**Background**

Regional electricity grid operators inspect long lines on foot or by hired helicopter. They want a petrol-electric hybrid quadcopter that stays up for hours with a camera, or lifts a heavier scanner for a short flight. They buy by tender, so each figure below will be checked at acceptance. Crews of one or two travel by van and work from field tracks.

**Goals**

- Payload 5 kg; four hours aloft with a 0.5 kg camera.
- Generator 2 kW peak and 1.8 kW steady at 48 V; tank 11 L.
- Total thrust at least 1.6 times the take-off weight. Each rotor's support must bear twice its share of that weight.
- If the engine stops, at least five minutes of hover to land.
- One person readies or stows it without tools, and without unplugging leads or removing propellers.
- A switch makes the landed aircraft safe to handle. A fault in that switch must not stop the rotors in flight.

**Constraints**

- Take-off mass 19 kg at most, fuel and payload included, as the flight permit sets.
- Rotor centres 1,400 mm apart on the diagonal, as the permit describes.
- Stowed: at most 1,000 mm wide and 700 mm high, propellers fitted.
- Payloads have four fixing points on a rectangle 98 mm across and 109 mm fore and aft, take 12 V, and need 200 mm of height above the ground.
- Work in light rain.
- 400 aircraft a year. Build cost at most €9,000, bought units included.
- We have laser cutting, press brakes, lathes, machining centres, routers and an assembly hall. Suppliers offer casting, forging, extrusion, composites, plastics and rubber moulding, circuit boards, heat treatment and coating.

# The design

**Power and mass first**

At 19 kg each rotor lifts 19 × 9.81 / 4 = 47 N. The generator gives 1,800 W, which is 37.5 A at 48 V, and that settles the propeller. With a 762 mm propeller I estimate 388 W at each shaft. Four of those at 88% motor and controller efficiency, plus 10 W of avionics, take 1,774 W, or 37 A. Power rises as the diameter falls: 711 mm propellers would need about 1,900 W, more than the generator gives. So 762 mm it is, with 990 − 762 = 228 mm between neighbouring tips.

The dry mass I plan for is 12.8 kg. That leaves 6.2 kg for fuel and payload together. A 5 kg payload then flies with 1.2 kg of fuel, about 1.6 L. The 11 L tank holds about 8.2 kg, so it cannot be flown full. I keep the tank as ordered, and it will be filled by weight.

**Getting 1,400 mm into a van**

Rigid arms fail even with the propellers off: the motors alone span 990 + 104 = 1,094 mm. Folding the arms down fails too. The front boom runs 456 mm past its hinge, which is only about 390 mm above the ground. So the arms fold sideways. They leave the frame 40° from its cross axis and turn 130°, which lays them along its sides.

Front and rear arms would then meet on one line. I set the front hinges 85 mm from the root and the rear ones 150 mm. The folded tubes' axes lie 65 × cos 40° = 50 mm apart, with the rear arms outside. With the rear blades 15° off their arms, the width is about 815 mm.

Each joint has an upright 6 mm pin on one side and an M5 swing bolt with a fluted knob on the other. An over-centre clasp would be quicker, but it needs resetting as the faces wear; the bolt takes up wear each time. A 5 kg payload hangs 143 mm ahead of the middle, so I expect the front rotors to carry about 50 N each. At twice that, less 8 N of pod weight, faces that end with the joint's 20.5 mm flange would need 92 × 385 / 20.5 / 2 = 864 N at the latch. A 20 mm knob, turned with about 0.8 N m, gives 850 N, and the joint would begin to open. So the faces meet on pads that reach 26 mm from the joint's middle, which brings the need down to 92 × 385 / 26 / 2 = 681 N. The knob is 22 mm across, as much as the sleeve beside it leaves room for. The same grip then gives 0.88 N m, and about 930 N if the thread is greased. The nylon in the knob's lock nut takes part of that, and more than 0.2 N m would be too much, so the force must be measured; if it falls short, the pads must reach further out or another lock must replace the nylon. The knob's collar sits 3 mm deep in a seat, so it needs four turns before the bolt can swing out. Disc springs on the pin make enough friction to hold a folded arm while the aircraft is kept roughly level. Tipped while being loaded, an arm could swing out and hit someone, so on each side a hook-and-loop strap goes round both folded tubes. Their hinges are at opposite ends and the front arm lies inside, so once tied together they jam after opening a degree or two. In flight the strap stays wound on the rear tube.

**Arms, frame and the cost limit**

Carbon tube and plate would be stiffer, but the €9,000 limit has to pay for a generator set, four motors and avionics first. I use phenolic laminate for tubes, plates and walls. It is sawn or routed, with no mould to pay for. The arm tubes are 35 mm outside with 1 mm walls, and the stubs have 1.5 mm walls. The worst free tube section is where the front boom leaves its sleeve: 95 N × 335 mm / 883 mm³ = 36 MPa. The stub at its root clamp sees 95 × 449 / 1,268 = 34 MPa. Neither is set against the laminate's strength yet; that must be worked out before release, with the cross-bolt holes and fatigue counted. So must the arms' natural frequency, because the rotors turn at about 39 Hz in hover and the arms must not ring there.

The frame is a box: a 2.5 mm lower plate and a 2 mm upper plate, 50 mm apart and 466 mm long. At the rear a tongue of the upper plate runs on for 14 mm, as the roof of a hood over the wall's vents. Each arm is clamped between two milled 6061 halves, with four M4 bolts running through both plates into the leg bracket below.

**Where the heavy things go**

The generator set weighs about 3.1 kg. It needs air and shakes, so it hangs under the frame on four silicone mounts with 8 mm or more to sway in. The payload hangs ahead of it, with a sheet cowl between them that keeps the engine's heat and dirt off. The tank goes on top over the middle. Its 45 mm sump drops through the deck and adds about 1.6 L; I estimate 11.8 L to the brim, so without the sump it would fall short of 11 L. One battery pack hangs on each side.

**Rotors**

The motors are bought stator and magnet sets, 104 mm across, driving the propellers directly. At 110 rpm/V they give 0.087 N m per ampere. Hover takes 1.58 N m against 2 N m rated, and full thrust about 3 N m against 4 N m peak. A 12 mm shaft runs in two sealed bearings. The spacers between their rings are 8 mm long within 0.02 mm, so that the clamping screw does not load the balls. The speed controller hangs below each motor in a finned housing.

**Making 400 a year**

Clamps, fold halves and motor housings are milled or turned from 6061. Die-casting tools for so many different pieces would not pay back at these numbers. Trays, cowl, vent hood and tank clamps are laser-cut 5052, bent where needed, so their shapes keep to straight bends with room for the punch.

The 1,600 legs a year do justify an injection mould. They are hollow glass-filled nylon, tapering from 57 to 18 mm in width so that the long core draws out. Propellers are hot-pressed phenolic, and their edges keep a 0.5 mm land where the mould parts. The tank is rotomoulded HDPE. Blow moulding would be faster, but its tool costs more and 400 tanks do not need the speed. Rotomoulding asks for rounded corners and an even wall, here 2.5 mm.

**Leads, fuel and stopping**

Two power leads and a signal lead run inside each arm. They cross the fold in a braided sleeve, and a loose coil in the tube holds 80 mm of slack, of which folding draws 40 mm. Two 6S packs in series sit on the 48 V bus behind an 80 A fuse. Their minus lead runs beside their plus lead, so that the fields cancel at the compass on the mast.

The stop switch is open in flight, so no lift hangs on its contact. Closed for half a second, it cuts all four arms and the ignition, and the flight controller bars it while airborne. Feed and return hoses leave the tank above the fuel through dry-break couplings.

**Building and servicing it**

The lower plate gets its root clamps and legs first, and then stands by itself. Trays, generator, payload bracket and electronics follow. Each arm drops into its clamp and is held by a cap with two screws. Walls, vent hood, upper plate and root bolts close the box, then come mast, tank and packs, with propellers last. The price of this order is that replacing a complete arm means taking off the tank and the deck. Propellers and packs come off from outside.

**Check against the brief**

- Payload 5 kg within 19 kg: not shown yet. 12.8 + 5 + 1.2 = 19 kg allows only 1.6 L of fuel, and less if the first aircraft weighs more than the planned 12.8 kg, so the pieces' masses must be added up, and that aircraft weighed.
- Four hours with 0.5 kg: to be tested. 5.7 kg of fuel is left, and I expect 1.4 kW on average, so the set must burn less than about 1 kg per kWh.
- Generator 2 kW peak, 1.8 kW steady: to be tested on the bench, as the bought set's rating, 42 A and 37.5 A at 48 V, leaves almost nothing spare. At full take-off mass I estimate that it only just carries the hover, with 1,774 of 1,800 W; if the hover test shows more, the take-off mass must come down; a 2 A payload adds 0.6 A, which uses up the rest, and the packs recharge only as fuel burns off.
- Tank 11 L: to be tested by filling; I estimate 11.8 L to the brim. Take-off with it full: missed, at about 21 kg. I ask the buyer whether 11 L may count as capacity only.
- Thrust 1.6 times weight: I calculate 4 × 88 / 186 = 1.9; to be tested. It is for short bursts, as it takes 3 N m from motors rated for 2 N m.
- Twice the share on each arm: to be worked out against the laminate's strength, then tested, with the arms' vibration. An even quarter gives 36 MPa in the free tubes. With a 5 kg payload, twice the front rotors' 50 N gives 100 × 335 / 883 = 38 MPa there, and 681 N at the front latches. Against that stand about 930 N, less what the nylon in the knob's lock nut takes, so the latch force must be measured too.
- Five minutes without the engine: to be tested. From charged packs I calculate 6 minutes, 80% of 5 Ah at 1,774 W / 44.4 V = 40 A, and worn packs will give less. Five minutes take 40 × 5 / 60 / 0.8 = 4.2 Ah, so packs must be replaced before they hold that little; the hover test must set the limit, as the 40 A is an estimate.
- Stowing by one person without tools: to be tested. The knobs, antenna, blades and straps are all set by hand.
- Safe switch: to be tested, by opening and shorting its lead with the rotors turning, and then tried before each flight.
- Wheelbase 1,400 mm: met, 990 × √2 = 1,400 mm.
- Stowed size: met, about 815 mm wide and 623 mm high against 1,000 and 700 mm, so the mast needs no hinge.
- Payload fixing: met, 2 × 49 = 98 mm across and 197 − 88 = 109 mm fore and aft. 12 V: to be tested at the converter's full 2 A. Height: met, 229 mm under the lowest fitting, the socket, where 200 mm is needed.
- Light rain: to be tested. The speed controllers are potted and the motor bearings are sealed. The power board lies behind the rear wall's vents, so they have a hood that is open only below. Its passage of 85 × 13 = 1,105 mm² is a little more than the vents' 1,010 mm², but the board's cooling must be tested with it.
- €9,000: not costed; made pieces, bought units and assembly must be priced before release. Phenolic laminate, bent sheet and the rotomoulded tank serve it.

design.py (build123d, millimetres) builds the pieces and their assembly, and ends with product, the parts list, where each made piece names the folder of its shop programs. Its other words: bodies: what moves as one, the first standing still; joins: how the copies of a body hold; joints: a tree, each at 0 in the pose drawn; stops: copies that meet at the end of a range; loops: pins that close a linkage; cables: drawn only; order: each copy with the way it comes from, and how far; show: about six seconds of the product at work; carries: the load of its use; yearly: how many are made in a year; spec: the ratings, loads, sizes and flows of such a product; drives: what moves each axis; tools: tool points with their payload; balances: it walks, flies, swims or balances; tolerances: datums, sizes and fits that matter, by piece. Part 1 of 4:

FILE: design.py
"""Petrol-electric hybrid quadcopter: 1400 mm wheelbase, 11 L tank, 2 kW generator, folding arms."""

import functools
import math

from build123d import *


# Arms. Along an arm, X counts from the middle of its root clamp.
WHEELBASE = 1400
ARM_ANGLE, DIHEDRAL = 40, 2
ARM_LENGTH = 470
FRONT_HINGE, REAR_HINGE = 85, 150
TUBE_D, TUBE_OVERHANG = 35, 71
STUB_WALL, TUBE_WALL = 1.5, 1
FOLD_RANGE = 130  # the front arms fold first, and the rear ones lie outside them, 3.5 clear
FRONT_BLADES, FRONT_BLADES_STOWED, REAR_BLADES = 45, -14, 15  # the blades' angles for folding, from the arm toward its hinge
FOLD_PAST = 110  # from here on a front blade has passed the rear motor, and is stowed

# Holes for screws and dowels. Every screw without a lock nut is set with medium threadlocker
M3_CLEAR, M4_CLEAR, M5_CLEAR, M3_CLINCH, DRIVER_HOLE, SCREW_HEAD_HOLE = 3.4, 4.5, 5.5, 4.2, 6, 6.5
DOWEL_PRESS, LEAD_IN = 0.03, 0.4  # holes for dowels are reamed so much under size, and chamfered where the dowel enters

# Centre frame
FRAME_Z, FRAME_GAP = 359, 50
FLOOR, DECK, PLATE = 2.5, 2, 3  # the lower plate, the upper plate, and those under motors, engine and payload
FLOOR_Z = FRAME_Z + FLOOR
DECK_Z = FLOOR_Z + FRAME_GAP + DECK
FRAME_X, FRAME_Y, WAIST_Y = 152, 233, 150
WALL, WALL_INSET, TAB, BOND = 1.5, 4, 20, 0.1  # the walls are bonded to the lower plate; the upper one drops over their tabs, and is only bolted
END_WALL, SIDE_WALL = 260, 324
END_TABS, SIDE_TABS = (-95, 95), (-68, 68)
HOOD, HOOD_X, HOOD_DEPTH, HOOD_LIP, HOOD_UP, HOOD_ROOF = 1, 43, 13, 10, 5, 14  # over the rear wall's vents; a tongue of the upper plate is its roof
STANDOFF_X, STANDOFF_Y = 143, (-100, -35, 35, 100)
ROOT_LENGTH, ROOT_WIDTH, ROOT_CHEEK, ROOT_WEB, STUB_PAST = 42, 54, 7, 1.5, 5
ROOT_BOLT_X, ROOT_BOLT_Y = 17.5, 22.5
CLAMP_GAP = 0.5  # left between the halves of a clamp, so that its bolts squeeze the tube
KEY_D, KEY_LENGTH = 3, 10  # the dowel that keeps a tube from twisting in its clamp
# Two dowels locate root clamp and leg bracket on the lower plate, and a screw holds them there; the longer dowel is the stub's key.
# The cap's own two screws hold the arm before the deck goes on, and stand off the middle so that the cap fits one way only
ROOT_KEY, ROOT_DOWEL, DOWEL_OUT, DOWEL_HOLE = 16, 12, 6, 3.1
ROOT_CAP_BAR, ROOT_CAP_SCREW_X = 5, -5

# Fold joint: the faces meet at X = 0, the hinge is on +Y and the latch on -Y. Bushes, pins
SLEEVE_D, SLEEVE_LENGTH, SLEEVE_FLAT, SOCKET_D, SOCKET_FLOOR, FOLD_BORE, FOLD_MOUTH = 38, 50, 18.7, 35.1, 4, 31, 1
FLANGE, FLANGE_HALF, FLANGE_CHAMFER, CORNER_R = 12, 20.5, 10, 2
CROSS_BOLT = 40
HINGE_Y, HINGE_D, LUG_HALF, LUG_CHAMFER, STOP_WALL, STOP_RIB = 28.5, 6, 7, 4, 8, 6
KNUCKLE_HALF, BUSH_D, BUSH_LENGTH, BUSH_FLANGE = 12, 8, 7, 1
LUG_SEAT, LUG_PLAY, LUG_LEAD_IN = KNUCKLE_HALF + BUSH_FLANGE, 0.6, 1  # the knuckle bears on the lug at -Z, and has its play under the other
FACE_PADS, FACE_RELIEF = (-10, 6), 0.5  # the halves touch only on two pads, above and below the bore and midway between hinge and latch
PAD_HALF, PAD_THICK = 26, 8  # the pads stand out above and below the flange, so that the latch has a longer lever against the rotor's lift
# The latch is a swing bolt, DIN 444 B M5 x 35: it hangs in the knuckle's fork, and lies in a slot in the base. 0.88 N m on its greased knob draw it up with 930 N,
# against 590 N from full thrust, and take up every tolerance and all wear. A lock nut in the knob keeps it from turning, and its collar stands in a seat
# that it leaves only after four turns
LATCH_X, LATCH_Y, LATCH_D, LATCH_PITCH = 6.5, -31, 5, 0.8
LATCH_TURNS, LATCH_TURNS_OFF = 6, 15  # to swing the bolt out, with the nut's nylon still on the thread; to take the knob off
LATCH_LENGTH, LATCH_THREAD, LATCH_EYE, LATCH_EYE_WIDTH = 35, 16, 12, 6
LATCH_SEAT_D, LATCH_SEAT = 11.5, 3
FORK_Y, FORK_HALF, FORK_GAP, FORK_ROOT = -38.5, 9, 6.2, -24.5
KNOB_D, KNOB_LENGTH, KNOB_CHAMFER, KNOB_COLLAR_D, KNOB_COLLAR, KNOB_HEX, KNOB_FLOOR = 22, 16, 1, 11, 4, 8.1, 8
FLUTES, FLUTE_D, FLUTE_PCD = 8, 5, 24
# Disc springs draw the pin's head onto the knuckle and that onto the lug, with 1,300 N. The bushes' dry flanges then hold a folded arm with 2.7 N m
HINGE_HEAD, HINGE_PLAY, HINGE_THREAD, DISC_PACK, WASHER = 10, 0.03, 4, (12.5, 6.2, 3), 0.8
HINGE_PIN_END, HINGE_PIN_TAP, HINGE_PIN_DRILL = FLANGE_HALF + DISC_PACK[2], 8.5, 12

# Motor pod: its origin is where the rotor axis meets the tube's
POD_CLAMP_X, POD_BOLT_Y, POD_HALF, POD_CLAMP_WIDTH, POD_CLAMP_THICK = 62, 21.5, 21, 50, 6
POD_PLATE_LENGTH, POD_PLATE_WIDTH, POD_PLATE_R = 136, 54, 33
MOTOR_Z = POD_HALF + PLATE
LID = 1
ESC_LENGTH, ESC_WIDTH, ESC_DEPTH, ESC_WALL, ESC_FLOOR = 104, 52, 16, 1.2, 1.2
ESC_SCREW_X, ESC_SCREW_Y = 48, 22
FINS, FIN_PITCH, FIN_THICK, FIN_HEIGHT = 11, 9, 1.5, 5
ESC_Z = -POD_HALF - LID
GUARD_D, GUARD_BORE, GUARD_R, GUARD_X = 11, 9, 15.5, 77
PHASE_X, PHASE_Y, PHASE_D, PHASE_PITCH, PHASE_SLOT = -35, 21, 3, 4, 4.5  # where the motor's leads rise beside the tube

# Motor
MOTOR_D, MOTOR_PCD = 104, 42
STATOR_D, STATOR_BORE, STATOR_Z, STATOR_STACK, SLOTS, POLES = 94, 60, 8, 10, 36, 42
BASE_D, BASE_HUB_D, BASE_RING_D, BASE_HEIGHT, BASE_SPOKE = 62.5, 29, 57, 21, 6
SHAFT_D, BEARING_D, BEARING_WIDTH, UPPER_BEARING = 12, 24, 6, 14
BEARING_PRESS, BEARING_SLIDE, SHAFT_END = 0.01, 0.01, 0.3  # K6 with retaining compound in the base; g5 on the shaft, which ends short so that the retainer clamps both inner rings
SPACER_LENGTH, INNER_SPACER_BORE = UPPER_BEARING - BEARING_WIDTH, SHAFT_D + 0.1
SPACER_MATCH = 0.02  # plus or minus, on the length of both spacers, so that the retainer's screw does not load the balls
IRON_BORE, IRON_Z, RIM_Z, BELL_TOP, BELL_SPOKES, BELL_HUB_D, BELL_WALL, BELL_WEB = 100, 5, 21, 27, 6, 32, 1.2, 2.5
PROP_SEAT, COLLAR_D, COLLAR, PILOT_D, PILOT, RETAINER = 31, 15, 3, 10, 8, 2.5
SHAFT_BORE, SHAFT_BORE_Z = 7, 16

# Propeller, 30 x 10.5 in. Rows: radius, leading and trailing edge across, their heights, thickness
PROP_HUB_D, PROP_HUB, PROP_PCD, PROP_WASHER, BLADE_EDGE = 40, 9, 23, 2, 0.5  # the edges keep a land on which the mould parts
BLADE = [(8, 15, -16, 0, 0, 7), (28, 15, -18, 1.5, -2, 6.6), (50, 19, -22, 5, -9, 6), (75, 22, -31, 8, -15, 5.2), (100, 25, -39, 10, -16, 4.6),
         (130, 26, -42, 9, -13, 4), (165, 27, -39, 7, -10, 3.6), (200, 28, -34, 5, -8, 3.3), (235, 28, -29, 4, -7, 3), (270, 26, -24, 2, -6, 2.7),
         (305, 23, -19, 1, -5, 2.3), (335, 20, -16, 0, -5, 2), (360, 16, -13, -1, -5, 1.8), (381, 10, -10, -2, -4, 1.6)]
AIRFOIL = [(0, 0), (0.04, 0.5), (0.14, 0.86), (0.3, 1), (0.5, 0.9), (0.75, 0.52), (1, 0)]  # part of the chord, part of the thickness
HUB_Z = MOTOR_Z + PROP_SEAT + PROP_HUB + PROP_WASHER

# Legs
FOOT_X, FOOT_Y, LEG_TOP_Z, LEG_INSET = 235, 238, 343, 4
LEG_WIDTH, LEG_THICK, LEG_SHANK, LEG_CHAMFER = 57, 22, 48, 0.8
LEG_WALLS = (1.8, 2.3, 1.5)  # at the top, at the shank's end and at the toe
LEG_STEADY_D, LEG_STEADY_DOWN = 3, 200  # two pins steady the mould's long core, and leave a small hole in each wide face
TOE_WIDTH, TOE_THICK, FOOT_HEIGHT, FOOT_PLUG = 18, 14, 8, 10
LEG_BOLT_DOWN, LEG_BOLT_SPAN, LEG_SLEEVE = 18, 26, 12  # bonded sleeves spread the bolts' load in the hollow leg, and carry their squeeze through it
BRACKET_FLANGE, BRACKET_CHEEK, BRACKET_PLAY = 6, 2.5, 0.1  # the bolts draw the cheeks in by this play

# Tank. Heights count from its underside; each facet is three points of its plane, on the +x side
SEAT_WIDTH, SEAT, SEAT_SEATED = 6, 3, 2.2  # the strip that it stands on keeps spilt fuel and rain from the deck's windows
TANK_Z = DECK_Z + SEAT_SEATED
TANK_WALL, TANK_R, TANK_BLEND, TANK_X, TANK_BELT, TANK_TOP = 2.5, 7, 2, 133, 24, 133
TANK_SIDE_Y, TANK_TOP_X, TANK_NOSE_X, TANK_REAR = 128, 88, 74, 225
TANK_FACETS = [
    [(TANK_X, 0, 0), (TANK_X, 100, 0), (TANK_X, 0, TANK_BELT)],
    [(TANK_X, 0, TANK_BELT), (TANK_X, 100, TANK_BELT), (TANK_TOP_X, 0, TANK_TOP)],
    [(TANK_TOP_X, 0, TANK_TOP), (TANK_X, -TANK_SIDE_Y, TANK_BELT + 4), (84, -212, 90)],
    [(TANK_TOP_X, 0, TANK_TOP), (TANK_X, TANK_SIDE_Y, TANK_BELT + 4), (84, 190, 66)],
    [(TANK_X, -TANK_SIDE_Y, 0), (TANK_X, -TANK_SIDE_Y, TANK_BELT), (TANK_NOSE_X, -FRAME_Y, 0)],
    [(TANK_X, -TANK_SIDE_Y, TANK_BELT), (84, -200, 90), (TANK_NOSE_X, -FRAME_Y, 8)],
    [(84, -204, 90), (55, -FRAME_Y, 60), (76, -231, 8)],
    [(TANK_X, TANK_SIDE_Y, 0), (TANK_X, TANK_SIDE_Y, TANK_BELT), (TANK_NOSE_X, TANK_REAR, 0)]]
TANK_SHOULDER, TANK_TAIL = (68, TANK_TOP), (195, 70)
TANK_PROFILE = [(-FRAME_Y, 0), (-FRAME_Y, 60), (-215, 91), (-182, 107), (-68, TANK_TOP), TANK_SHOULDER, TANK_TAIL, (TANK_REAR, 30), (TANK_REAR, 0)]
TANK_BROW = [(-62, 136), (-90, 115), (-164, 103), (-170, 96), (-222, 89)]  # across its top: room for the fingers, and the step at the handle's foot
# The handle carries the tank, 9 kg when full
HANDLE_WIDTH, HANDLE_BAR, HANDLE_PROFILE = 35, 14, [(-70, 80), (-70, 156), (-190, 164), (-190, 80)]
SUMP_WIDTH, SUMP_LENGTH, SUMP_Y, SUMP_DEPTH, SUMP_R = 190, 200, -14, 45, 12
# The deck's window stands off the sump all round, and a sponge edge trim fills the gap: it still presses on a sump 1% small, and gives for one 1% large and swollen by 2%
SUMP_GAP, LINER, LINER_HEIGHT, LINER_LIP, LINER_GRIP = 6, 7.5, 8, 1.2, 6
NECK_D, NECK_TOP, MOUTH_D = 122, 157, 104
THREAD_D, THREAD_PITCH, THREAD_Z, THREAD_CREST, THREAD_FLANK = 126, 5, 141, 1.5, 15  # 0.6 of play all round and 1.5 of overlap
CAP_BORE, CAP_THREAD_D, CAP_GROOVE, CAP_RELIEF_D, CAP_RELIEF = 123, 127.2, 1.8, 127.4, (-10, -5)
CAP_RELIEF_SLOPE = 30  # of the relief's flank, so that the thread's last turn runs out in height and not in a feather edge
CAP_D, CAP_HEIGHT, CAP_WALL, CAP_DISH_D, CAP_DISH, CAP_RINGS = 132, 21, 2.5, 97, 9, (107, 120)
GASKET_D, GASKET_BORE, GASKET, GASKET_SEATED = CAP_BORE + 0.6, MOUTH_D - 2, 2, 1.7
CAP_SEAT = NECK_TOP + GASKET_SEATED
# Feed, return and vent enter behind the neck, above the level of 11 L, through bushings that are pushed in from outside
TANK_PORT_D, TANK_PORT_X, TANK_PORT_DOWN, BUSHING_FLANGE, STEM_D = 13.5, (-36, -14, 24), 18, 2.5, 8
ELBOW_Z, ELBOW_LENGTH, COUPLING_LENGTH = 7, 20, 22
HOSE_CLIPS = [(-80, 218), (-68, 218)]
LEDGE_X, LEDGE_Z, LEDGE_WIDTH, LEDGE_R = 117, 14, 26, 3  # four ledges on which the clamps bear
TANK_CLAMP, TANK_CLAMP_WIDTH, CLAMP_PAD, CLAMP_PAD_SEATED = 2, 18, (7, 16, 3), 2.7
CLAMP_LIP_X, CLAMP_FOOT_X, CLAMP_WEB_X = 122, 138.5, 150  # the clamps hold the tank down, and leave it 5 a side to grow in

# Mast
MAST_D, MAST_BORE, MAST_LENGTH, MAST_FOOT_D, MAST_FOOT, MAST_FLANGE, MAST_HEAD = 17, 15, 189, 25, 30, 4, 3
GNSS_D, GNSS_HEIGHT = 65, 13
ANTENNA_LUG, ANTENNA_X, ANTENNA_PIVOT, ANTENNA_LENGTH = 1, 8, 7, 20
MAST_LEAD_D, MAST_TIES, TIE_WIDTH, TIE = 3, (72, 112, 150), 3.6, 1
DECK_HOLES, DECK_HOLE_D = [(137, -146), (-137, 146)], 12  # the antennas' leads pass with their plugs on, and split grommets close the holes round them
GNSS_PLUG, GNSS_PLUG_IN = (4.15, 8.75, 5.7), 4  # JST-GH, 6 ways

# Packs and their trays
PACK, PACK_X, PACK_Z, PACK_PAD = (49, 165, 48), 157, 301, 1.5
PACK_Y = (STANDOFF_Y[0] + STANDOFF_Y[1]) / 2
TRAY, TRAY_LENGTH, TRAY_FLANGE_X, TRAY_R = 1.5, 130, 135, 5
STRAP, STRAP_WIDTH, STRAP_Y, PACK_PLUG = 1.2, 20, 25, 44
ARM_STRAP_X, ARM_STRAP_TURNS = -104, 3  # wound on the rear tubes in flight, so far from the motor: there both folded tubes are bare
BUCKLE = (4, 26, 12)
MAIN_D, MAIN_X, FUSE, FUSE_AT = 5, 128, (18, 56, 14), (137, 67.5)  # the packs' leads under the lower plate, and their fuse
# The packs' minus lead lies beside their link and their plus lead all the way, so that their fields cancel at the compass
LEAD_CLIP_HOLE, LEAD_CLIP_DROP, LEAD_CLIPS = 4, 5.5, [(112, -125), (MAIN_X, -55), (75, 121), (75, 131)]

# Cowl and payload bracket
COWL, COWL_Y, COWL_Z, COWL_FOOT, COWL_LEAN, COWL_WING, COWL_FLANGE, COWL_R = 1, -70, 238, 65, 25, 45, 20, 5
COWL_HEM, COWL_HEM_START = 4, 8  # the wings' rear and lower edges, which a hand meets, are hemmed inward; the lower hem keeps off the wing's bend
COWL_FOLD = COWL_WING - 2 * COWL
COWL_TOP_SCREWS, COWL_FOOT_SCREWS, COWL_SCREW_Y = (-80, 0, 80), (-28, 28), -58
HANGER_Y, HANGER_THICK, HANGER_WIDTH, HANGER_WAIST, HANGER_SCREW = -145, 8, 38, 29, 11
PAYLOAD_SOCKET, PAYLOAD_SOCKET_AT = (10.2, 5.2, 13), (8, -132)
EAR_X, EAR_Y, EAR_R, PAYLOAD_HALF, DAMPER_HOLE = 49, (-197, -88), 18, 57, 8

# Generator set and its cradle: the origin is on the crank axis
ENGINE = Vector(0, 45, 266)
BORE, THROW, ROD = 38, 14, 52
CASE_R, CASE_HALF, FAN_CASE_D, ENGINE_TOP, ENGINE_SCREW, FAN_COVER_D = 34, 30, 112, 57, 42, 96
CARRIER_Z, FAN_OUTLET, SHROUD_TOP = ENGINE_TOP + 16, (60, 20), 55  # the engine hangs on four posts, and has 8 or more to sway in all round
MUFFLER_AT, MUFFLER_R, MUFFLER_HALF, SHIELD_GAP = (36, 3, -8), 26, 55, 5
COIL_AT, PHASE_CLAMP, PHASE_CLAMP_PITCH = (0, 84, SHROUD_TOP), (-39, 0, -16), 4.5
PORT_Y, PORT_Z = 62, -6
THROTTLE_X, SERVO_Y, LEVER, LEVER_Z, THROTTLE_RANGE = -56, 22, 12, -28, 75
RAIL_Y, RAIL_THICK, RAIL_BAR, RAIL_HOLES, RAIL_PITCH = 65, 5, 9, 7, 20
CRADLE_X, CRADLE_Z, CRADLE_D, CRADLE_WALL, CRADLE_LENGTH, EYE_R = 78, 43, 12, 1, 142, 10
MOUNT_Y, MOUNT_D, MOUNT_HEIGHT, BLOCK_WIDTH, BLOCK_THICK = 45, 15, 15, 18, 12
RAIL_TOP = FRAME_Z - ENGINE.Z
RAIL_SCREW = RAIL_PITCH * (RAIL_HOLES - 1) / 2
BLOCK_TOP = CARRIER_Z - MOUNT_HEIGHT - CRADLE_Z

# Electrics inside the frame
BOARD_X, BOARD_Y, BOARD, BOARD_AT, BOARD_SPACER = 112, 96, 1.6, 168, 12
BOARD_HOLES = [(x, y) for x in (-51, 51) for y in (-43, 43)]
BOARD_Z = FLOOR_Z + BOARD_SPACER
OUTLET_Y, OUTLET_PIN_X, OUTLET_PITCH = (-22, -2), 46, 7.2
INLET_X, INLET_Y = {"packs -": -24, "generator -": -8, "generator +": 8, "packs +": 24}, -40
SMALL_SOCKETS = {"5 V": (30.5, 37), "12 V": (30.5, 17), "stop switch": (50.5, 35), "engine stop": (50.5, 27.5)}
CONTROLLER, CONTROLLER_Y, CONTROLLER_SCREWS, CONTROLLER_EARS = (90, 60, 30), 192, (102, 16), (112, 26, 2)
AUTOPILOT, AUTOPILOT_Y, AUTOPILOT_PAD = (84, 50, 22), -190, 4
AUTOPILOT_SOCKETS = [(x, y) for x in (-31, 31) for y in (-14, 0, 14)]
RECEIVER_AT, RADIO_AT = (55, -136), (-55, -136)
AERIALS, AERIAL_HOLE, AERIAL_LENGTH = [(-100, -132), (80, 210)], 6, 35  # the receiver's two aerials hang under the lower plate, in sight of the ground
SWITCH_X, SWITCH_WINDOW = 70, (19.2, 12.9)

# The arms in the order front left, front right, rear left, rear right
CORNERS = [(-1, -1), (1, -1), (-1, 1), (1, 1)]
SIDES = ["front left", "front right", "rear left", "rear right"]
BLADE_ANGLES = [99.5, 95, 106, 90]


def sin(degrees):
    return math.sin(math.radians(degrees))


def cos(degrees):
    return math.cos(math.radians(degrees))


def tan(degrees):
    return math.tan(math.radians(degrees))


REACH = ARM_LENGTH * cos(DIHEDRAL) - HUB_Z * sin(DIHEDRAL)
ROOT_X, ROOT_Y = WHEELBASE * cos(45) / 2 - REACH * cos(ARM_ANGLE), WHEELBASE * cos(45) / 2 - REACH * sin(ARM_ANGLE)
LEG_SPREAD = math.hypot(FOOT_X - ROOT_X, FOOT_Y - ROOT_Y) + LEG_INSET
LEG_SWING = ARM_ANGLE - math.degrees(math.atan2(FOOT_Y - ROOT_Y, FOOT_X - ROOT_X))  # between the arm's plane and the leg's
LEG_LEAN = math.degrees(math.atan2(LEG_SPREAD, LEG_TOP_Z))
LEG_LENGTH = round(math.hypot(LEG_SPREAD, LEG_TOP_Z)) - FOOT_HEIGHT
ROOT_BOLTS = [(x, y) for x in (-ROOT_BOLT_X, ROOT_BOLT_X) for y in (-ROOT_BOLT_Y, ROOT_BOLT_Y)]
ROOT_DOWELS = [(x, 0) for x in (-ROOT_BOLT_X, ROOT_BOLT_X)]
ROOT_CAP_SCREWS = [(ROOT_CAP_SCREW_X, y) for y in (-ROOT_BOLT_Y, ROOT_BOLT_Y)]
KNOB_REACH = LATCH_X + FLANGE - LATCH_SEAT + LATCH_TURNS * LATCH_PITCH + KNOB_LENGTH - KNOB_CHAMFER  # swung right back, the knob's rim lies on the knuckle's sleeve
LATCH_RANGE = round(180 + math.degrees(math.asin((-LATCH_Y - SLEEVE_D / 2) / math.hypot(KNOB_REACH, KNOB_D / 2)) - math.atan2(KNOB_D / 2, KNOB_REACH)), 1)
POD_BOLTS = [(x, y) for x in (-POD_CLAMP_X, POD_CLAMP_X) for y in (-POD_BOLT_Y, POD_BOLT_Y)]
ESC_SCREWS = [(x, y) for x in (-ESC_SCREW_X, ESC_SCREW_X) for y in (-ESC_SCREW_Y, ESC_SCREW_Y)]
STANDOFFS = [(x, y) for x in (-STANDOFF_X, STANDOFF_X) for y in STANDOFF_Y]
RAIL_SCREWS = [(x, ENGINE.Y + y) for y in (-RAIL_Y, RAIL_Y) for x in (-RAIL_SCREW, RAIL_SCREW)]
MOUNTS = [(x, y) for x in (-CRADLE_X, CRADLE_X) for y in (-MOUNT_Y, MOUNT_Y)]
ENGINE_SCREWS = [(x, y) for x in (-ENGINE_SCREW, ENGINE_SCREW) for y in (-ENGINE_SCREW, ENGINE_SCREW)]
CONTROLLER_HOLES = [(x * CONTROLLER_SCREWS[0] / 2, y * CONTROLLER_SCREWS[1] / 2) for x, y in CORNERS]
DAMPERS = [(x, y) for x in (-EAR_X, EAR_X) for y in EAR_Y]
ROOTS = [Pos(sx * ROOT_X, sy * ROOT_Y) * Rot(Z=math.degrees(math.atan2(sy * sin(ARM_ANGLE), sx * cos(ARM_ANGLE)))) for sx, sy in CORNERS]
UP = (Align.CENTER, Align.CENTER, Align.MIN)
DOWN = (Align.CENTER, Align.CENTER, Align.MAX)


def ring_points(diameter, count, start=45):
    return [(diameter / 2 * cos(start + 360 * k / count), diameter / 2 * sin(start + 360 * k / count)) for k in range(count)]


def spot(place, *xyz):
    return tuple((place * Pos(*xyz)).position)


def way(place, *xyz):
    return tuple(Vector(spot(place, *xyz)) - place.position)


def turned(profile):
    """A solid of revolution about Z from (radius, height) corners."""
    with BuildPart() as part:
        with BuildSketch(Plane.XZ):
            Polygon(*profile, align=None)
        revolve(axis=Axis.Z)
    return part.part


def ring(outside, inside, low, high):
    return turned([(inside / 2, low), (outside / 2, low), (outside / 2, high), (inside / 2, high)])


def mouth(d, size=LEAD_IN):
    """The chamfer of a hole that goes down from Z = 0."""
    return turned([(0, -size), (d / 2, -size), (d / 2 + size, 0), (0, 0)])


def corners_at(sketch, *points):
    return [v for v in sketch.vertices() if any(math.hypot(v.X - x, v.Y - y) < 0.01 for x, y in points)]


def strip(points, thickness):
    """The section of a bent sheet along its middle line, with inside radii of one thickness."""
    with BuildSketch() as section:
        with BuildLine():
            FilletPolyline(*points, radius=1.5 * thickness)
        trace(line_width=thickness)
    return section.sketch


# ---------------------------------------------------------------- centre frame

def frame_blank():
    """What both plates share: the outline, the walls' slots, and the holes for root bolts and standoffs."""
    shoulder = spot(ROOTS[3], ROOT_LENGTH / 2 + 2, -ROOT_WIDTH / 2 - 1)[:2]
    quarter = [(FRAME_X, WAIST_Y), shoulder, (shoulder[0] - (FRAME_Y - shoulder[1]) * tan(ARM_ANGLE), FRAME_Y)]
    half = [(x, -y) for x, y in quarter[::-1]] + quarter
    with BuildSketch() as blank:
        Polygon(*half, *[(-x, -y) for x, y in half], align=None)
        fillet(blank.vertices(), 5)
        with Locations([(x, s * (FRAME_Y - WALL_INSET)) for x in END_TABS for s in (-1, 1)]):
            SlotCenterToCenter(TAB + 1, WALL + 0.2, mode=Mode.SUBTRACT)
        with Locations([(s * (FRAME_X - WALL_INSET), y) for y in SIDE_TABS for s in (-1, 1)]):
            SlotCenterToCenter(TAB + 1, WALL + 0.2, rotation=90, mode=Mode.SUBTRACT)
        with Locations([spot(root, *bolt)[:2] for root in ROOTS for bolt in ROOT_BOLTS]):
            Circle(M4_CLEAR / 2, mode=Mode.SUBTRACT)
        with Locations(STANDOFFS):
            Circle(M3_CLEAR / 2, mode=Mode.SUBTRACT)
    return blank.sketch


def root_holes(screw_d, cap_screw_d):
    """The holes under a root clamp for its dowels, its screw and its cap's screws. They are"""
    return [(DOWEL_HOLE, ROOT_DOWELS), (screw_d, [(0, 0)]), (cap_screw_d, ROOT_CAP_SCREWS)]


def make_lower_plate():
    with BuildPart() as plate:
        with BuildSketch():
            add(frame_blank())
            with Locations((0, ENGINE.Y)):  # the fan's intake
                RectangleRounded(130, 104, 20, mode=Mode.SUBTRACT)
            with Locations([(s * 108, 45) for s in (-1, 1)]):  # windows for leads
                RectangleRounded(40, 160, 10, mode=Mode.SUBTRACT)
            with Locations([(s * 72, -97) for s in (-1, 1)]):
                RectangleRounded(104, 40, 12, mode=Mode.SUBTRACT)
            with Locations((0, BOARD_AT + INLET_Y + 5)):
                RectangleRounded(70, 22, 8, mode=Mode.SUBTRACT)
            with Locations((0, CONTROLLER_Y - 4)):  # under the power board
                RectangleRounded(76, 52, 10, mode=Mode.SUBTRACT)
            with Locations((-HANGER_SCREW, HANGER_Y), (HANGER_SCREW, HANGER_Y)):
                Circle(M4_CLEAR / 2, mode=Mode.SUBTRACT)
            for d, points in root_holes(M4_CLEAR, M3_CLEAR):
                with Locations([spot(root, *point)[:2] for root in ROOTS for point in points]):
                    Circle(d / 2, mode=Mode.SUBTRACT)
            with Locations(*RAIL_SCREWS, *[(x, COWL_SCREW_Y) for x in COWL_TOP_SCREWS], *[(x, BOARD_AT + y) for x, y in BOARD_HOLES]):
                Circle(M3_CLEAR / 2, mode=Mode.SUBTRACT)
            with Locations([(x, CONTROLLER_Y + y) for x, y in CONTROLLER_HOLES]):
                Circle(M3_CLINCH / 2, mode=Mode.SUBTRACT)
            with Locations(*LEAD_CLIPS, *HOSE_CLIPS):
                Circle(LEAD_CLIP_HOLE / 2, mode=Mode.SUBTRACT)
            with Locations(AERIALS):
                Circle(AERIAL_HOLE / 2, mode=Mode.SUBTRACT)
        extrude(amount=FLOOR)
    return plate.part


def sump_window(grow=0.0):
    """Locates the tank by its sump, through the liner on its edge. It is"""
    gap = SUMP_GAP + grow
    with BuildSketch() as window:
        with Locations((0, SUMP_Y)):
            RectangleRounded(SUMP_WIDTH + 2 * gap, SUMP_LENGTH + 2 * gap, SUMP_R + gap)
    return window.sketch


def make_upper_plate():
    with BuildPart() as plate:
        with BuildSketch() as plan:
            add(frame_blank())
            with Locations((0, FRAME_Y)):  # the vent hood's roof
                Rectangle(2 * (HOOD_X + 4), 2 * HOOD_ROOF)
            fillet(corners_at(plan, *[(s * (HOOD_X + 4), FRAME_Y + out) for s in (-1, 1) for out in (0, HOOD_ROOF)]), 5)
            add(sump_window(), mode=Mode.SUBTRACT)
            with Locations((0, -172), (0, 156)):  # access to the avionics and the power board
                RectangleRounded(124, 72, 10, mode=Mode.SUBTRACT)
            with Locations(RAIL_SCREWS[2:]):  # over the cradle's rear screws
                Circle(DRIVER_HOLE / 2, mode=Mode.SUBTRACT)
            with Locations(DECK_HOLES):
                Circle(DECK_HOLE_D / 2, mode=Mode.SUBTRACT)
        extrude(amount=DECK)
    return plate.part


def wall_blank(length, tabs):
    with BuildSketch() as blank:
        Rectangle(length, FRAME_GAP - 2 * BOND)
        with Locations([(x, 0) for x in tabs]):
            Rectangle(TAB, FRAME_GAP + 2 * DECK)
        fillet(corners_at(blank, *[(x + s * TAB / 2, t * (FRAME_GAP / 2 - BOND)) for x in tabs for s, t in CORNERS]), 1)
    return blank.sketch


def make_front_wall():
    with BuildPart() as wall:
        extrude(wall_blank(END_WALL, END_TABS), WALL / 2, dir=(0, 0, 1), both=True)
    return wall.part


def make_rear_wall():
    with BuildPart() as wall:
        with BuildSketch():
            add(wall_blank(END_WALL, END_TABS))
            with GridLocations(12, 0, 7, 1):  # vents
                SlotOverall(30, 5, rotation=90, mode=Mode.SUBTRACT)
            with Locations((SWITCH_X, 0)):  # the panel cut-out of a 21 x 15 rocker switch, its corners relieved
                Rectangle(*SWITCH_WINDOW, mode=Mode.SUBTRACT)
                with GridLocations(SWITCH_WINDOW[0] - 1.2, SWITCH_WINDOW[1] - 1.2, 2, 2):
                    Circle(1.1, mode=Mode.SUBTRACT)
        extrude(amount=WALL / 2, both=True)
    return wall.part


def make_vent_hood():
    """Two lips on the rear wall, two cheeks and a face; Y counts out from the wall. It is open below."""
    half = [(HOOD_X, HOOD_DEPTH + HOOD / 2), (HOOD_X, HOOD / 2), (HOOD_X + HOOD_LIP, HOOD / 2)]
    with BuildPart() as hood:
        with BuildSketch():
            add(strip([(-x, y) for x, y in half[::-1]] + half, HOOD))
        extrude(amount=FRAME_GAP - HOOD_UP - BOND)
    return hood.part


def make_side_wall():
    with BuildPart() as wall:
        extrude(wall_blank(SIDE_WALL, SIDE_TABS), WALL / 2, dir=(0, 0, 1), both=True)
    return wall.part


def root_half(room_from, room_to):
    """Half a root clamp, below the tube's centre: two cheeks, with room between them at those heights. Its inside is"""
    with BuildPart() as half:
        with Locations((0, 0, -FRAME_GAP / 2)):
            Box(ROOT_LENGTH, ROOT_WIDTH, (FRAME_GAP - CLAMP_GAP) / 2, align=UP)
        with Locations((0, 0, room_from)):
            Box(ROOT_LENGTH - 2 * ROOT_CHEEK, ROOT_WIDTH, room_to - room_from, align=UP, mode=Mode.SUBTRACT)
        Cylinder(TUBE_D / 2, 2 * ROOT_LENGTH, rotation=(0, 90 - DIHEDRAL, 0), mode=Mode.SUBTRACT)
        with Locations(ROOT_BOLTS):
            Cylinder(M4_CLEAR / 2, FRAME_GAP, mode=Mode.SUBTRACT)
    return half.part


def make_root_clamp():
    """The lower half: a web on the plate joins its cheeks."""
    with BuildPart() as clamp:
        add(root_half(ROOT_WEB - FRAME_GAP / 2, 0))
        for d, points in ((KEY_D - DOWEL_PRESS, ROOT_DOWELS), (M4_CLEAR, [(0, 0)]), (M3_CLEAR, ROOT_CAP_SCREWS)):
            with Locations(points):
                Cylinder(d / 2, FRAME_GAP, mode=Mode.SUBTRACT)
        with Locations([Pos(x, y, -FRAME_GAP / 2) * Rot(X=180) for x, y in ROOT_DOWELS]):
            add(mouth(KEY_D - DOWEL_PRESS), mode=Mode.SUBTRACT)
    return clamp.part


def make_root_cap():
    """The upper half, turned over: two bars beside the tube join its cheeks, and take its screws."""
    with BuildPart() as cap:
        add(root_half(-FRAME_GAP / 2, -CLAMP_GAP / 2 - ROOT_CAP_BAR))
        with Locations([(-x, y) for x, y in ROOT_CAP_SCREWS]):
            Cylinder(M3_CLEAR / 2, FRAME_GAP, mode=Mode.SUBTRACT)
    return cap.part


# ---------------------------------------------------------------- arms and fold joints

def arm_tube(wall, length, bolt_at, key_at):
    with BuildPart() as tube:
        with BuildSketch(Plane.YZ):
            Circle(TUBE_D / 2)
            Circle(TUBE_D / 2 - wall, mode=Mode.SUBTRACT)
        extrude(amount=length)
        with Locations((bolt_at, 0, 0)):
            Cylinder(M3_CLEAR / 2, 2 * TUBE_D, mode=Mode.SUBTRACT)
        with Locations((key_at, 0, 0)):
            Cylinder(KEY_D / 2 + 0.1, TUBE_D, align=DOWN, mode=Mode.SUBTRACT)
    return tube.part


def stub_sizes(hinge):
    start = ROOT_LENGTH / 2 + STUB_PAST
    return start + hinge - SOCKET_FLOOR, start + hinge - CROSS_BOLT, start - ROOT_BOLT_X - TUBE_D / 2 * sin(DIHEDRAL)


def boom_sizes(hinge):
    motor = ARM_LENGTH - hinge - SOCKET_FLOOR
    return motor + TUBE_OVERHANG, CROSS_BOLT - SOCKET_FLOOR, motor - POD_CLAMP_X


def make_front_stub():
    return arm_tube(STUB_WALL, *stub_sizes(FRONT_HINGE))


def make_rear_stub():
    return arm_tube(STUB_WALL, *stub_sizes(REAR_HINGE))


def make_front_arm_tube():
    return arm_tube(TUBE_WALL, *boom_sizes(FRONT_HINGE))


def make_rear_arm_tube():
    return arm_tube(TUBE_WALL, *boom_sizes(REAR_HINGE))


def fold_half(side, ear_half, ear):
    """What both halves share, on that side of the joint's face: sleeve, flange, a lug for the latch and an ear of the given plan."""
    with BuildPart() as half:
        with BuildSketch(Plane.YZ):
            Circle(SLEEVE_D / 2)
            Rectangle(2 * SLEEVE_D, 2 * SLEEVE_FLAT, mode=Mode.INTERSECT)
        extrude(amount=side * SLEEVE_LENGTH)
        with BuildSketch(Plane.YZ) as flange:
            Rectangle(2 * FLANGE_HALF, 2 * FLANGE_HALF)
            chamfer(flange.vertices().group_by(Axis.X)[0], FLANGE_CHAMFER - 2)
            Rectangle(-FORK_Y, 2 * FORK_HALF, align=(Align.MAX, Align.CENTER))
            fillet(corners_at(flange, *[(y, s * FORK_HALF) for y in (-FLANGE_HALF, FORK_Y) for s in (-1, 1)]), CORNER_R)
            if ear_half < FLANGE_HALF:
                with Locations((FLANGE_HALF, 0)):
                    Rectangle(6, 2 * ear_half)
                fillet(corners_at(flange, (FLANGE_HALF, ear_half), (FLANGE_HALF, -ear_half)), CORNER_R)
        extrude(amount=side * FLANGE)
        with BuildSketch(Plane.YZ):  # carries the pads out past the flange
            with Locations((sum(FACE_PADS) / 2, 0)):
                Rectangle(FACE_PADS[1] - FACE_PADS[0], 2 * PAD_HALF)
        extrude(amount=side * PAD_THICK)
        with BuildSketch():
            with Locations((0, HINGE_Y)):
                Polygon(*ear, align=None)
        extrude(amount=ear_half, both=True)
        Cylinder(FOLD_BORE / 2, 2 * SLEEVE_LENGTH, rotation=(0, 90, 0), mode=Mode.SUBTRACT)
        socket = [(0, SOCKET_FLOOR), (SOCKET_D / 2, SOCKET_FLOOR), (SOCKET_D / 2, SLEEVE_LENGTH - 0.5), (SOCKET_D / 2 + 0.5, SLEEVE_LENGTH), (0, SLEEVE_LENGTH)]
        add(turned(socket), rotation=(0, side * 90, 0), mode=Mode.SUBTRACT)
        add(mouth(FOLD_BORE, FOLD_MOUTH), rotation=(0, -side * 90, 0), mode=Mode.SUBTRACT)
        with Locations((side * CROSS_BOLT, 0, 0)):
            Cylinder(M3_CLEAR / 2, 2 * SLEEVE_D, mode=Mode.SUBTRACT)
    return half.part


def make_fold_base():
    near, root, low, high = LUG_HALF - LUG_CHAMFER, FLANGE_HALF - HINGE_Y, -LUG_SEAT, LUG_SEAT + LUG_PLAY
    ear = [(-FLANGE, root), (0, root), (0, -LUG_HALF), (near, -LUG_HALF), (LUG_HALF, -near), (LUG_HALF, near), (near, LUG_HALF), (-FLANGE, LUG_HALF)]
    with BuildPart() as base:
        add(fold_half(-1, FLANGE_HALF, ear))
        with BuildSketch(Plane.YZ):  # relieves the face on both sides of the pads
            for start, end in ((FORK_Y, FACE_PADS[0]), (FACE_PADS[1], HINGE_Y - LUG_HALF)):
                with Locations((start, 0)):
                    Rectangle(end - start, 2 * FLANGE_HALF, align=(Align.MIN, Align.CENTER))
        extrude(amount=-FACE_RELIEF, mode=Mode.SUBTRACT)
        with BuildSketch(Plane.YZ):  # the latch bolt's slot
            SlotCenterPoint((FORK_Y, 0), (LATCH_Y, 0), M5_CLEAR)
        extrude(amount=-FLANGE, mode=Mode.SUBTRACT)
        with Locations((-FLANGE, LATCH_Y, 0)):
            Cylinder(LATCH_SEAT_D / 2, 2 * LATCH_SEAT, rotation=(0, 90, 0), mode=Mode.SUBTRACT)
        with BuildSketch(Plane.YZ.offset(-FLANGE)):  # backs the stop wall
            Polygon((4, -SLEEVE_FLAT + 0.05), (HINGE_Y + LUG_HALF, low), (HINGE_Y + LUG_HALF, high), (4, SLEEVE_FLAT - 0.05), align=None)
            Circle(SOCKET_D / 2, mode=Mode.SUBTRACT)
        extrude(amount=-STOP_RIB)
        with BuildSketch(Plane.YZ.offset(-STOP_WALL)):  # between the lugs; its back wall stops the folded arm
            with Locations((FLANGE_HALF - 0.5, low)):
                RectangleRounded(30, high - low, CORNER_R, align=Align.MIN)
        extrude(amount=2 * STOP_WALL, mode=Mode.SUBTRACT)
        with BuildSketch(Plane.XZ.offset(-HINGE_Y)):  # leads the knuckle in
            Polygon((LUG_HALF - LUG_LEAD_IN, low), (LUG_HALF, low - LUG_LEAD_IN), (LUG_HALF, high + LUG_LEAD_IN), (LUG_HALF - LUG_LEAD_IN, high), align=None)
        extrude(amount=LUG_HALF, both=True, mode=Mode.SUBTRACT)
        with Locations((0, HINGE_Y, 0)):
            Cylinder(HINGE_D / 2, 2 * FLANGE_HALF, mode=Mode.SUBTRACT)
            Cylinder(HINGE_HEAD / 2, FLANGE_HALF, align=UP, mode=Mode.SUBTRACT)
            with Locations((0, 0, FLANGE_HALF)):
                add(mouth(HINGE_HEAD), mode=Mode.SUBTRACT)
    return base.part


def make_fold_knuckle():
    near, root, facing = LUG_HALF - LUG_CHAMFER, FLANGE_HALF - HINGE_Y, 180 - FOLD_RANGE
    nose = [(x, (STOP_WALL - x * cos(facing)) / sin(facing)) for x in (FLANGE, FLANGE / 2)]  # lies on the stop wall when folded
    ear = [(0, root), (FLANGE, root), *nose, (near, LUG_HALF), (-near, LUG_HALF), (-LUG_HALF, near), (-LUG_HALF, -near), (-near, -LUG_HALF), (0, -LUG_HALF)]
    with BuildPart() as knuckle:
        add(fold_half(1, KNUCKLE_HALF, ear))
        with Locations((0, HINGE_Y, 0)):
            Cylinder(BUSH_D / 2, 2 * KNUCKLE_HALF, mode=Mode.SUBTRACT)
        with BuildSketch(Plane.YZ):  # the fork for the latch bolt's eye
            with Locations((FORK_Y, 0)):
                RectangleRounded(2 * (FORK_ROOT - FORK_Y), FORK_GAP, CORNER_R)
        extrude(amount=FLANGE, mode=Mode.SUBTRACT)
        with Locations((LATCH_X, LATCH_Y, 0)):
            Cylinder((LATCH_D - DOWEL_PRESS) / 2, 2 * FORK_HALF, mode=Mode.SUBTRACT)
            with Locations((0, 0, FORK_HALF)):
                add(mouth(LATCH_D - DOWEL_PRESS), mode=Mode.SUBTRACT)
    return knuckle.part


def hinge_pin_profile(stock=0.0):
    """The head slides in its lug and bears on a bush's flange; the other end stands out by the disc springs' fitted height."""
    shank, head = (HINGE_D - HINGE_PLAY) / 2, (HINGE_HEAD - HINGE_PLAY) / 2
    return [(shank - 0.3, -HINGE_PIN_END), (shank + stock, 0.3 + stock - HINGE_PIN_END), (shank + stock, LUG_SEAT - 0.6 + stock), (shank + 0.6, LUG_SEAT), (head - 0.2, LUG_SEAT),
            (head + stock, LUG_SEAT + 0.2 + stock), (head + stock, FLANGE_HALF - stock), (head - 0.5, FLANGE_HALF + 0.5)]


def make_hinge_pin():
    end, r = -HINGE_PIN_END, HINGE_THREAD / 2
    return turned([(0, end + HINGE_PIN_DRILL), (1.65, end + HINGE_PIN_DRILL - 1), (1.65, end + HINGE_PIN_TAP), (r, end + HINGE_PIN_TAP), (r, end),
                   *hinge_pin_profile(), (0, FLANGE_HALF + 0.5)])


def knob_profile():
    """From the face that bears in the base's seat."""
    collar, rim = KNOB_COLLAR_D / 2, KNOB_D / 2
    return [(collar - LEAD_IN, 0), (collar, LEAD_IN), (collar, KNOB_COLLAR), (rim - KNOB_CHAMFER, KNOB_COLLAR), (rim, KNOB_COLLAR + KNOB_CHAMFER),
            (rim, KNOB_LENGTH - KNOB_CHAMFER), (rim - KNOB_CHAMFER, KNOB_LENGTH)]


def make_latch_knob():
    """Fluted, with a pocket for its lock nut."""
    with BuildPart() as knob:
        add(turned([(M5_CLEAR / 2, 0), *knob_profile(), (M5_CLEAR / 2, KNOB_LENGTH)]))
        with Locations(ring_points(FLUTE_PCD, FLUTES, 180 / FLUTES)):
            Cylinder(FLUTE_D / 2, KNOB_LENGTH, align=UP, mode=Mode.SUBTRACT)
        add(hexagon(KNOB_HEX, KNOB_FLOOR, KNOB_LENGTH), mode=Mode.SUBTRACT)
    return knob.part


# ---------------------------------------------------------------- motor pods

def make_pod_clamp():
    """One half, lying flat: Y points from the tube's axis to its plate."""
    with BuildPart() as clamp:
        with BuildSketch():
            with Locations((0, CLAMP_GAP / 2)):
                Rectangle(POD_CLAMP_WIDTH, POD_HALF - CLAMP_GAP / 2, align=(Align.CENTER, Align.MIN))
            Circle(TUBE_D / 2, mode=Mode.SUBTRACT)
        extrude(amount=POD_CLAMP_THICK / 2, both=True)
        with GridLocations(2 * POD_BOLT_Y, 0, 2, 1):
            Cylinder(M3_CLEAR / 2, 2 * POD_HALF, rotation=(90, 0, 0), mode=Mode.SUBTRACT)
        Cylinder((KEY_D - DOWEL_PRESS) / 2, 2 * POD_HALF, rotation=(90, 0, 0), mode=Mode.SUBTRACT)
        with Locations(Pos(Y=POD_HALF) * Rot(X=-90)):
            add(mouth(KEY_D - DOWEL_PRESS), mode=Mode.SUBTRACT)
    return clamp.part


def make_motor_plate():
    with BuildPart() as plate:
        with BuildSketch() as plan:
            Rectangle(POD_PLATE_LENGTH, POD_PLATE_WIDTH)
            Circle(POD_PLATE_R)
            fillet(plan.vertices(), 4)
            Circle(10.5, mode=Mode.SUBTRACT)
            with GridLocations(84, 0, 2, 1):
                RectangleRounded(24, 28, 6, mode=Mode.SUBTRACT)
            with Locations((PHASE_X, PHASE_Y)):
                SlotCenterToCenter(2 * PHASE_PITCH, PHASE_SLOT, mode=Mode.SUBTRACT)
            with Locations(ring_points(MOTOR_PCD, 4)):
                Circle(M4_CLEAR / 2, mode=Mode.SUBTRACT)
            with Locations(POD_BOLTS):
                Circle(M3_CLEAR / 2, mode=Mode.SUBTRACT)
        extrude(amount=PLATE)
    return plate.part


def make_esc_lid():
    with BuildPart() as lid:
        with BuildSketch():
            RectangleRounded(POD_PLATE_LENGTH, POD_PLATE_WIDTH, 4)
            with Locations(*POD_BOLTS, *ESC_SCREWS):
                Circle(M3_CLEAR / 2, mode=Mode.SUBTRACT)
            with Locations((PHASE_X, PHASE_Y)):
                SlotCenterToCenter(2 * PHASE_PITCH, PHASE_SLOT, mode=Mode.SUBTRACT)
        extrude(amount=LID)
    return lid.part


def make_esc_housing():
    """Hangs from its rim at Z = 0."""
    with BuildPart() as housing:
        with BuildSketch():
            RectangleRounded(ESC_LENGTH, ESC_WIDTH, 4)
        extrude(amount=-ESC_DEPTH)
        with BuildSketch(Plane.XY.offset(-ESC_DEPTH)):
            with GridLocations(FIN_PITCH, 0, FINS, 1):
                Rectangle(FIN_THICK, ESC_WIDTH)
        extrude(amount=-FIN_HEIGHT)
        with BuildSketch() as room:
            Rectangle(ESC_LENGTH - 2 * ESC_WALL, 2 * ESC_SCREW_Y - 7)
            Rectangle(2 * ESC_SCREW_X - 7, ESC_WIDTH - 2 * ESC_WALL)
            fillet(room.vertices().filter_by(lambda v: abs(v.X) > ESC_SCREW_X or abs(v.Y) > ESC_SCREW_Y), 4.2)
        extrude(amount=ESC_FLOOR - ESC_DEPTH, mode=Mode.SUBTRACT)
        with Locations(ESC_SCREWS):
            Cylinder(1.5, 7, align=DOWN, mode=Mode.SUBTRACT)
            Cylinder(1.25, 9, align=DOWN, mode=Mode.SUBTRACT)
        with Locations((ESC_LENGTH / 2, 0, -2 * GUARD_R - ESC_Z)):
            Cylinder(GUARD_D / 2, 8, rotation=(0, 90, 0), mode=Mode.SUBTRACT)
    return housing.part


def base_profile():
    seat, bore, top = STATOR_BORE / 2 - 0.02, (BEARING_D - BEARING_PRESS) / 2, UPPER_BEARING + BEARING_WIDTH
    return [(bore + 0.4, 0), (BASE_D / 2, 0), (BASE_D / 2, STATOR_Z), (seat, STATOR_Z), (seat, STATOR_Z + STATOR_STACK - 0.5), (seat - 0.5, STATOR_Z + STATOR_STACK),
            (BASE_HUB_D / 2, STATOR_Z + STATOR_STACK), (BASE_HUB_D / 2, BASE_HEIGHT), (10, BASE_HEIGHT), (10, top), (bore, top), (bore, 0.4)]


def make_motor_base():
    with BuildPart() as base:
        add(turned(base_profile()))
        with BuildSketch(Plane.XY.offset(BASE_SPOKE)) as well:
            Circle(BASE_RING_D / 2)
            Circle(BASE_HUB_D / 2, mode=Mode.SUBTRACT)
        extrude(amount=BASE_HEIGHT, mode=Mode.SUBTRACT)
        with BuildSketch() as windows:
            add(well.sketch_local)
            for angle in (45, 135):
                Rectangle(STATOR_BORE, 9, rotation=angle, mode=Mode.SUBTRACT)
            fillet(windows.vertices().filter_by(lambda v: abs(v.Y) > 1), 3.2)
        extrude(amount=BASE_SPOKE, mode=Mode.SUBTRACT)
        with Locations(ring_points(MOTOR_PCD, 4)):
            Cylinder(2, BASE_SPOKE, align=UP, mode=Mode.SUBTRACT)
    return base.part


def bell_profile():
    bore, heel, spigot, rim = SHAFT_D / 2, UPPER_BEARING + BEARING_WIDTH, IRON_BORE / 2 - 0.03, MOTOR_D / 2
    return [(bore, heel), (8, heel), (8, heel + 2), (BELL_HUB_D / 2 + 1, heel + 2), (BELL_HUB_D / 2 + 1, BELL_TOP - BELL_WEB), (spigot - BELL_WALL, BELL_TOP - BELL_WEB), (spigot - BELL_WALL, RIM_Z - 2), (spigot - 0.4, RIM_Z - 2),
            (spigot, RIM_Z - 1.6), (spigot, RIM_Z), (rim, RIM_Z), (rim, BELL_TOP - 1), (rim - 1, BELL_TOP), (BELL_HUB_D / 2 + 3, BELL_TOP), (BELL_HUB_D / 2, BELL_TOP + 3),
            (BELL_HUB_D / 2, PROP_SEAT), (COLLAR_D / 2 + 0.1, PROP_SEAT), (COLLAR_D / 2 + 0.1, PROP_SEAT - COLLAR), (bore + 0.5, PROP_SEAT - COLLAR), (bore, PROP_SEAT - COLLAR - 0.5)]

def make_rotor_bell():
    with BuildPart() as bell:
        add(turned(bell_profile()))
        with BuildSketch(Plane.XY.offset(BELL_TOP)) as windows:
            Circle(IRON_BORE / 2 - 2)
            Circle(BELL_HUB_D / 2 + 5, mode=Mode.SUBTRACT)
            with PolarLocations(0, BELL_SPOKES // 2, angular_range=180):
                Rectangle(MOTOR_D, 6, mode=Mode.SUBTRACT)
            fillet(windows.vertices(), 3.5)
        extrude(amount=-4, mode=Mode.SUBTRACT)
        with Locations([(x, y, PROP_SEAT) for x, y in ring_points(PROP_PCD, 4)]):
            Cylinder(1.5, 12, align=DOWN, mode=Mode.SUBTRACT)
    return bell.part


def shaft_profile(stock=0.0):
    """The bearings slide on the lower length; the upper one is pressed into the bell."""
    slide, press = (SHAFT_D - BEARING_SLIDE) / 2 + stock, (SHAFT_D + 0.03) / 2 + stock
    step, collar, top = UPPER_BEARING + BEARING_WIDTH, PROP_SEAT - COLLAR, PROP_SEAT + PILOT
    return [(slide - 0.5, SHAFT_END), (slide, SHAFT_END + 0.5), (slide, step), (press, step + 0.5), (press, collar), (COLLAR_D / 2, collar), (COLLAR_D / 2, PROP_SEAT - 0.2),
            (PILOT_D / 2 - 0.05, PROP_SEAT - 0.2), (PILOT_D / 2 - 0.05, top - 0.8), (PILOT_D / 2 - 0.85, top)]


def make_motor_shaft():
    """Tapped from below, and drilled hollow from above."""
    r = SHAFT_BORE / 2
    return turned([(0, 12), (1.65, 11), (1.65, 8), (2, 8), (2, SHAFT_END), *shaft_profile(), (r, PROP_SEAT + PILOT), (r, SHAFT_BORE_Z + r / tan(59)), (0, SHAFT_BORE_Z)])


def make_bearing_spacer():
    return ring(BEARING_D - 0.1, BEARING_D - 3, 0, SPACER_LENGTH)


def make_inner_spacer():
    return ring(COLLAR_D, INNER_SPACER_BORE, 0, SPACER_LENGTH)


def make_bearing_retainer():
    return ring(COLLAR_D, M4_CLEAR, 0, RETAINER)


def blade_line(radius, lead, trail, lead_z, trail_z, thick, hand, side=0, past=0.0):
    """Points from the leading to the trailing edge: on the camber line, which may run on past both edges, or with side on the upper or lower skin."""
    beyond = past / (lead - trail)
    camber = 0.035 * (lead - trail) * min(max(radius - 28, 0) / 70, 1)
    return [(radius, hand * (lead + (trail - lead) * s), lead_z + (trail_z - lead_z) * s + 4 * camber * s * (1 - s) + side * (BLADE_EDGE + (thick - BLADE_EDGE) * full) / 2)
            for part, full in AIRFOIL for s in [part + (2 * part - 1) * beyond]]


def blade_section(row, hand):
    """A cambered airfoil with a narrow land at each edge, where the mould parts."""
    upper, lower, even = blade_line(*row, hand, 1), blade_line(*row, hand, -1)[::-1], list(range(len(AIRFOIL)))
    return Face(Wire([Edge.make_spline(upper, parameters=even), Edge.make_line(upper[-1], lower[0]), Edge.make_spline(lower, parameters=even), Edge.make_line(lower[-1], upper[0])]))


@functools.cache
def propeller_blank(hand):
    """As moulded, about the middle of its hub; hand 1 turns counter-clockwise, seen from above."""
    r, h = PROP_HUB_D / 2, PROP_HUB / 2
    with BuildPart() as blade:
        loft([blade_section(row, hand) for row in BLADE])
    with BuildPart() as prop:
        add(turned([(0, -h), (r - 2, -h), (r - 0.3, 1.5 - h), (r, -1), (r, 1), (r - 0.3, h - 1.5), (r - 2, h), (0, h)]))
        with PolarLocations(0, 2):
            add(blade.part)
    return prop.part


@functools.cache
def propeller(hand):
    with BuildPart() as prop:
        add(propeller_blank(hand))
        Cylinder(PILOT_D / 2, PROP_HUB, mode=Mode.SUBTRACT)
        with Locations(ring_points(PROP_PCD, 4)):
            Cylinder(M3_CLEAR / 2, PROP_HUB, mode=Mode.SUBTRACT)
    return prop.part


def make_propeller_ccw():
    return propeller(1)


def make_propeller_cw():
    return propeller(-1)


def make_propeller_washer():
    """It also keeps rain out of the hollow shaft."""
    with BuildPart() as washer:
        with BuildSketch():
            Circle(BELL_HUB_D / 2 + 1)
            with Locations(ring_points(PROP_PCD, 4)):
                Circle(M3_CLEAR / 2, mode=Mode.SUBTRACT)
        extrude(amount=PROP_WASHER)
    return washer.part


# ---------------------------------------------------------------- legs

def leg_section(down, width, thick, inset=0.0):
    with BuildSketch(Plane.XY.offset(-down)) as section:
        RectangleRounded(width - 2 * inset, thick - 2 * inset, 0.4 * thick - inset)
    return section.sketch


def leg_body(core=False):
    """The outside, or the core. It hangs from its top at Z = 0; the shank between the bracket's cheeks is parallel, and has a lead-in."""
    top, shank, toe = (0, LEG_WIDTH, LEG_THICK), (LEG_SHANK, LEG_WIDTH, LEG_THICK), (LEG_LENGTH, TOE_WIDTH, TOE_THICK)
    rows = [(*row, wall) for row, wall in zip((top, shank, toe), LEG_WALLS)] if core else [(*top, LEG_CHAMFER), (LEG_CHAMFER, *top[1:]), shank, toe]
    with BuildPart() as body:
        loft([leg_section(*row) for row in rows], ruled=True)
    return body.part


def leg_steady():
    """A tapered pin from the leg's middle plane out through its +Y face."""
    with BuildPart() as pin:
        with BuildSketch(Plane.XZ):
            with Locations((0, -LEG_STEADY_DOWN)):
                Circle(LEG_STEADY_D / 2)
        extrude(amount=-LEG_THICK, taper=-2)
    return pin.part


def make_leg():
    with BuildPart() as leg:
        add(leg_body())
        add(leg_body(core=True), mode=Mode.SUBTRACT)
        with PolarLocations(0, 2):
            add(leg_steady(), mode=Mode.SUBTRACT)
        with Locations([(s * LEG_BOLT_SPAN / 2, 0, -LEG_BOLT_DOWN) for s in (-1, 1)]):
            Cylinder(LEG_SLEEVE / 2 + 0.05, 2 * LEG_THICK, rotation=(90, 0, 0), mode=Mode.SUBTRACT)
    return leg.part


def make_foot():
    """A pad whose sole lies level, with a plug for the leg's open end."""
    sole = math.hypot(LEG_SPREAD, LEG_TOP_Z) - LEG_LENGTH
    with BuildPart() as foot:
        extrude(leg_section(0, TOE_WIDTH, TOE_THICK), -2 * FOOT_HEIGHT)
        split(bisect_by=Plane((0, 0, -sole), z_dir=(sin(LEG_LEAN), 0, cos(LEG_LEAN))), keep=Keep.TOP)
        extrude(leg_section(0, TOE_WIDTH, TOE_THICK, LEG_WALLS[-1] + 0.05), FOOT_PLUG)
    return foot.part


def leg_bolts():
    """Where the leg's two bolts lie in its bracket: (outward, height)."""
    return [(LEG_BOLT_DOWN * sin(LEG_LEAN) - LEG_INSET + s * LEG_BOLT_SPAN / 2 * cos(LEG_LEAN), LEG_TOP_Z - FRAME_Z - LEG_BOLT_DOWN * cos(LEG_LEAN) + s * LEG_BOLT_SPAN / 2 * sin(LEG_LEAN)) for s in (-1, 1)]


def leg_bracket(hand):
    """Hangs from the lower plate at Z = 0, with X in the leg's plane. The root bolts and the root clamp's screws go into its flange."""
    (x0, z0), (x1, z1) = leg_bolts()
    with BuildPart() as bracket:
        with BuildSketch():
            with Locations(Rot(Z=hand * LEG_SWING)):
                RectangleRounded(ROOT_LENGTH + 10, ROOT_WIDTH, 5)
                with Locations([((ROOT_CAP_SCREW_X + ROOT_BOLT_X) / 2, s * ROOT_WIDTH / 2) for s in (-1, 1)]):  # lightened between the screws
                    RectangleRounded(13, 20, 4.2, mode=Mode.SUBTRACT)
                for d, points in ((4, ROOT_BOLTS), *root_holes(4, 3)):
                    with Locations(points):
                        Circle(d / 2, mode=Mode.SUBTRACT)
            with GridLocations(17.5, 0, 2, 1):
                SlotOverall(LEG_THICK - 2, 8.5, rotation=90, mode=Mode.SUBTRACT)
        extrude(amount=-BRACKET_FLANGE)
        with BuildSketch(Plane.XZ) as cheek:
            Polygon((x0 - 9, -BRACKET_FLANGE), (x0 - 9, z0 - 11), (ROOT_LENGTH / 2 + 2, z1 - 7), (ROOT_LENGTH / 2 + 2, -BRACKET_FLANGE), align=None)
            fillet(cheek.vertices().sort_by(Axis.Y)[:2], 6)
            with Locations(leg_bolts()):
                Circle(2.1, mode=Mode.SUBTRACT)
        extrude(amount=LEG_THICK / 2 + BRACKET_CHEEK, both=True)
        with Locations((0, 0, -BRACKET_FLANGE)):
            Box(100, LEG_THICK + BRACKET_PLAY, 100, align=DOWN, mode=Mode.SUBTRACT)
    return bracket.part


def make_leg_bracket_a():
    """Front left and rear right."""
    return leg_bracket(1)


def make_leg_bracket_b():
    """Front right and rear left."""
    with BuildPart() as bracket:
        add(mirror(leg_bracket(1), Plane.XZ, mode=Mode.PRIVATE))
    return bracket.part
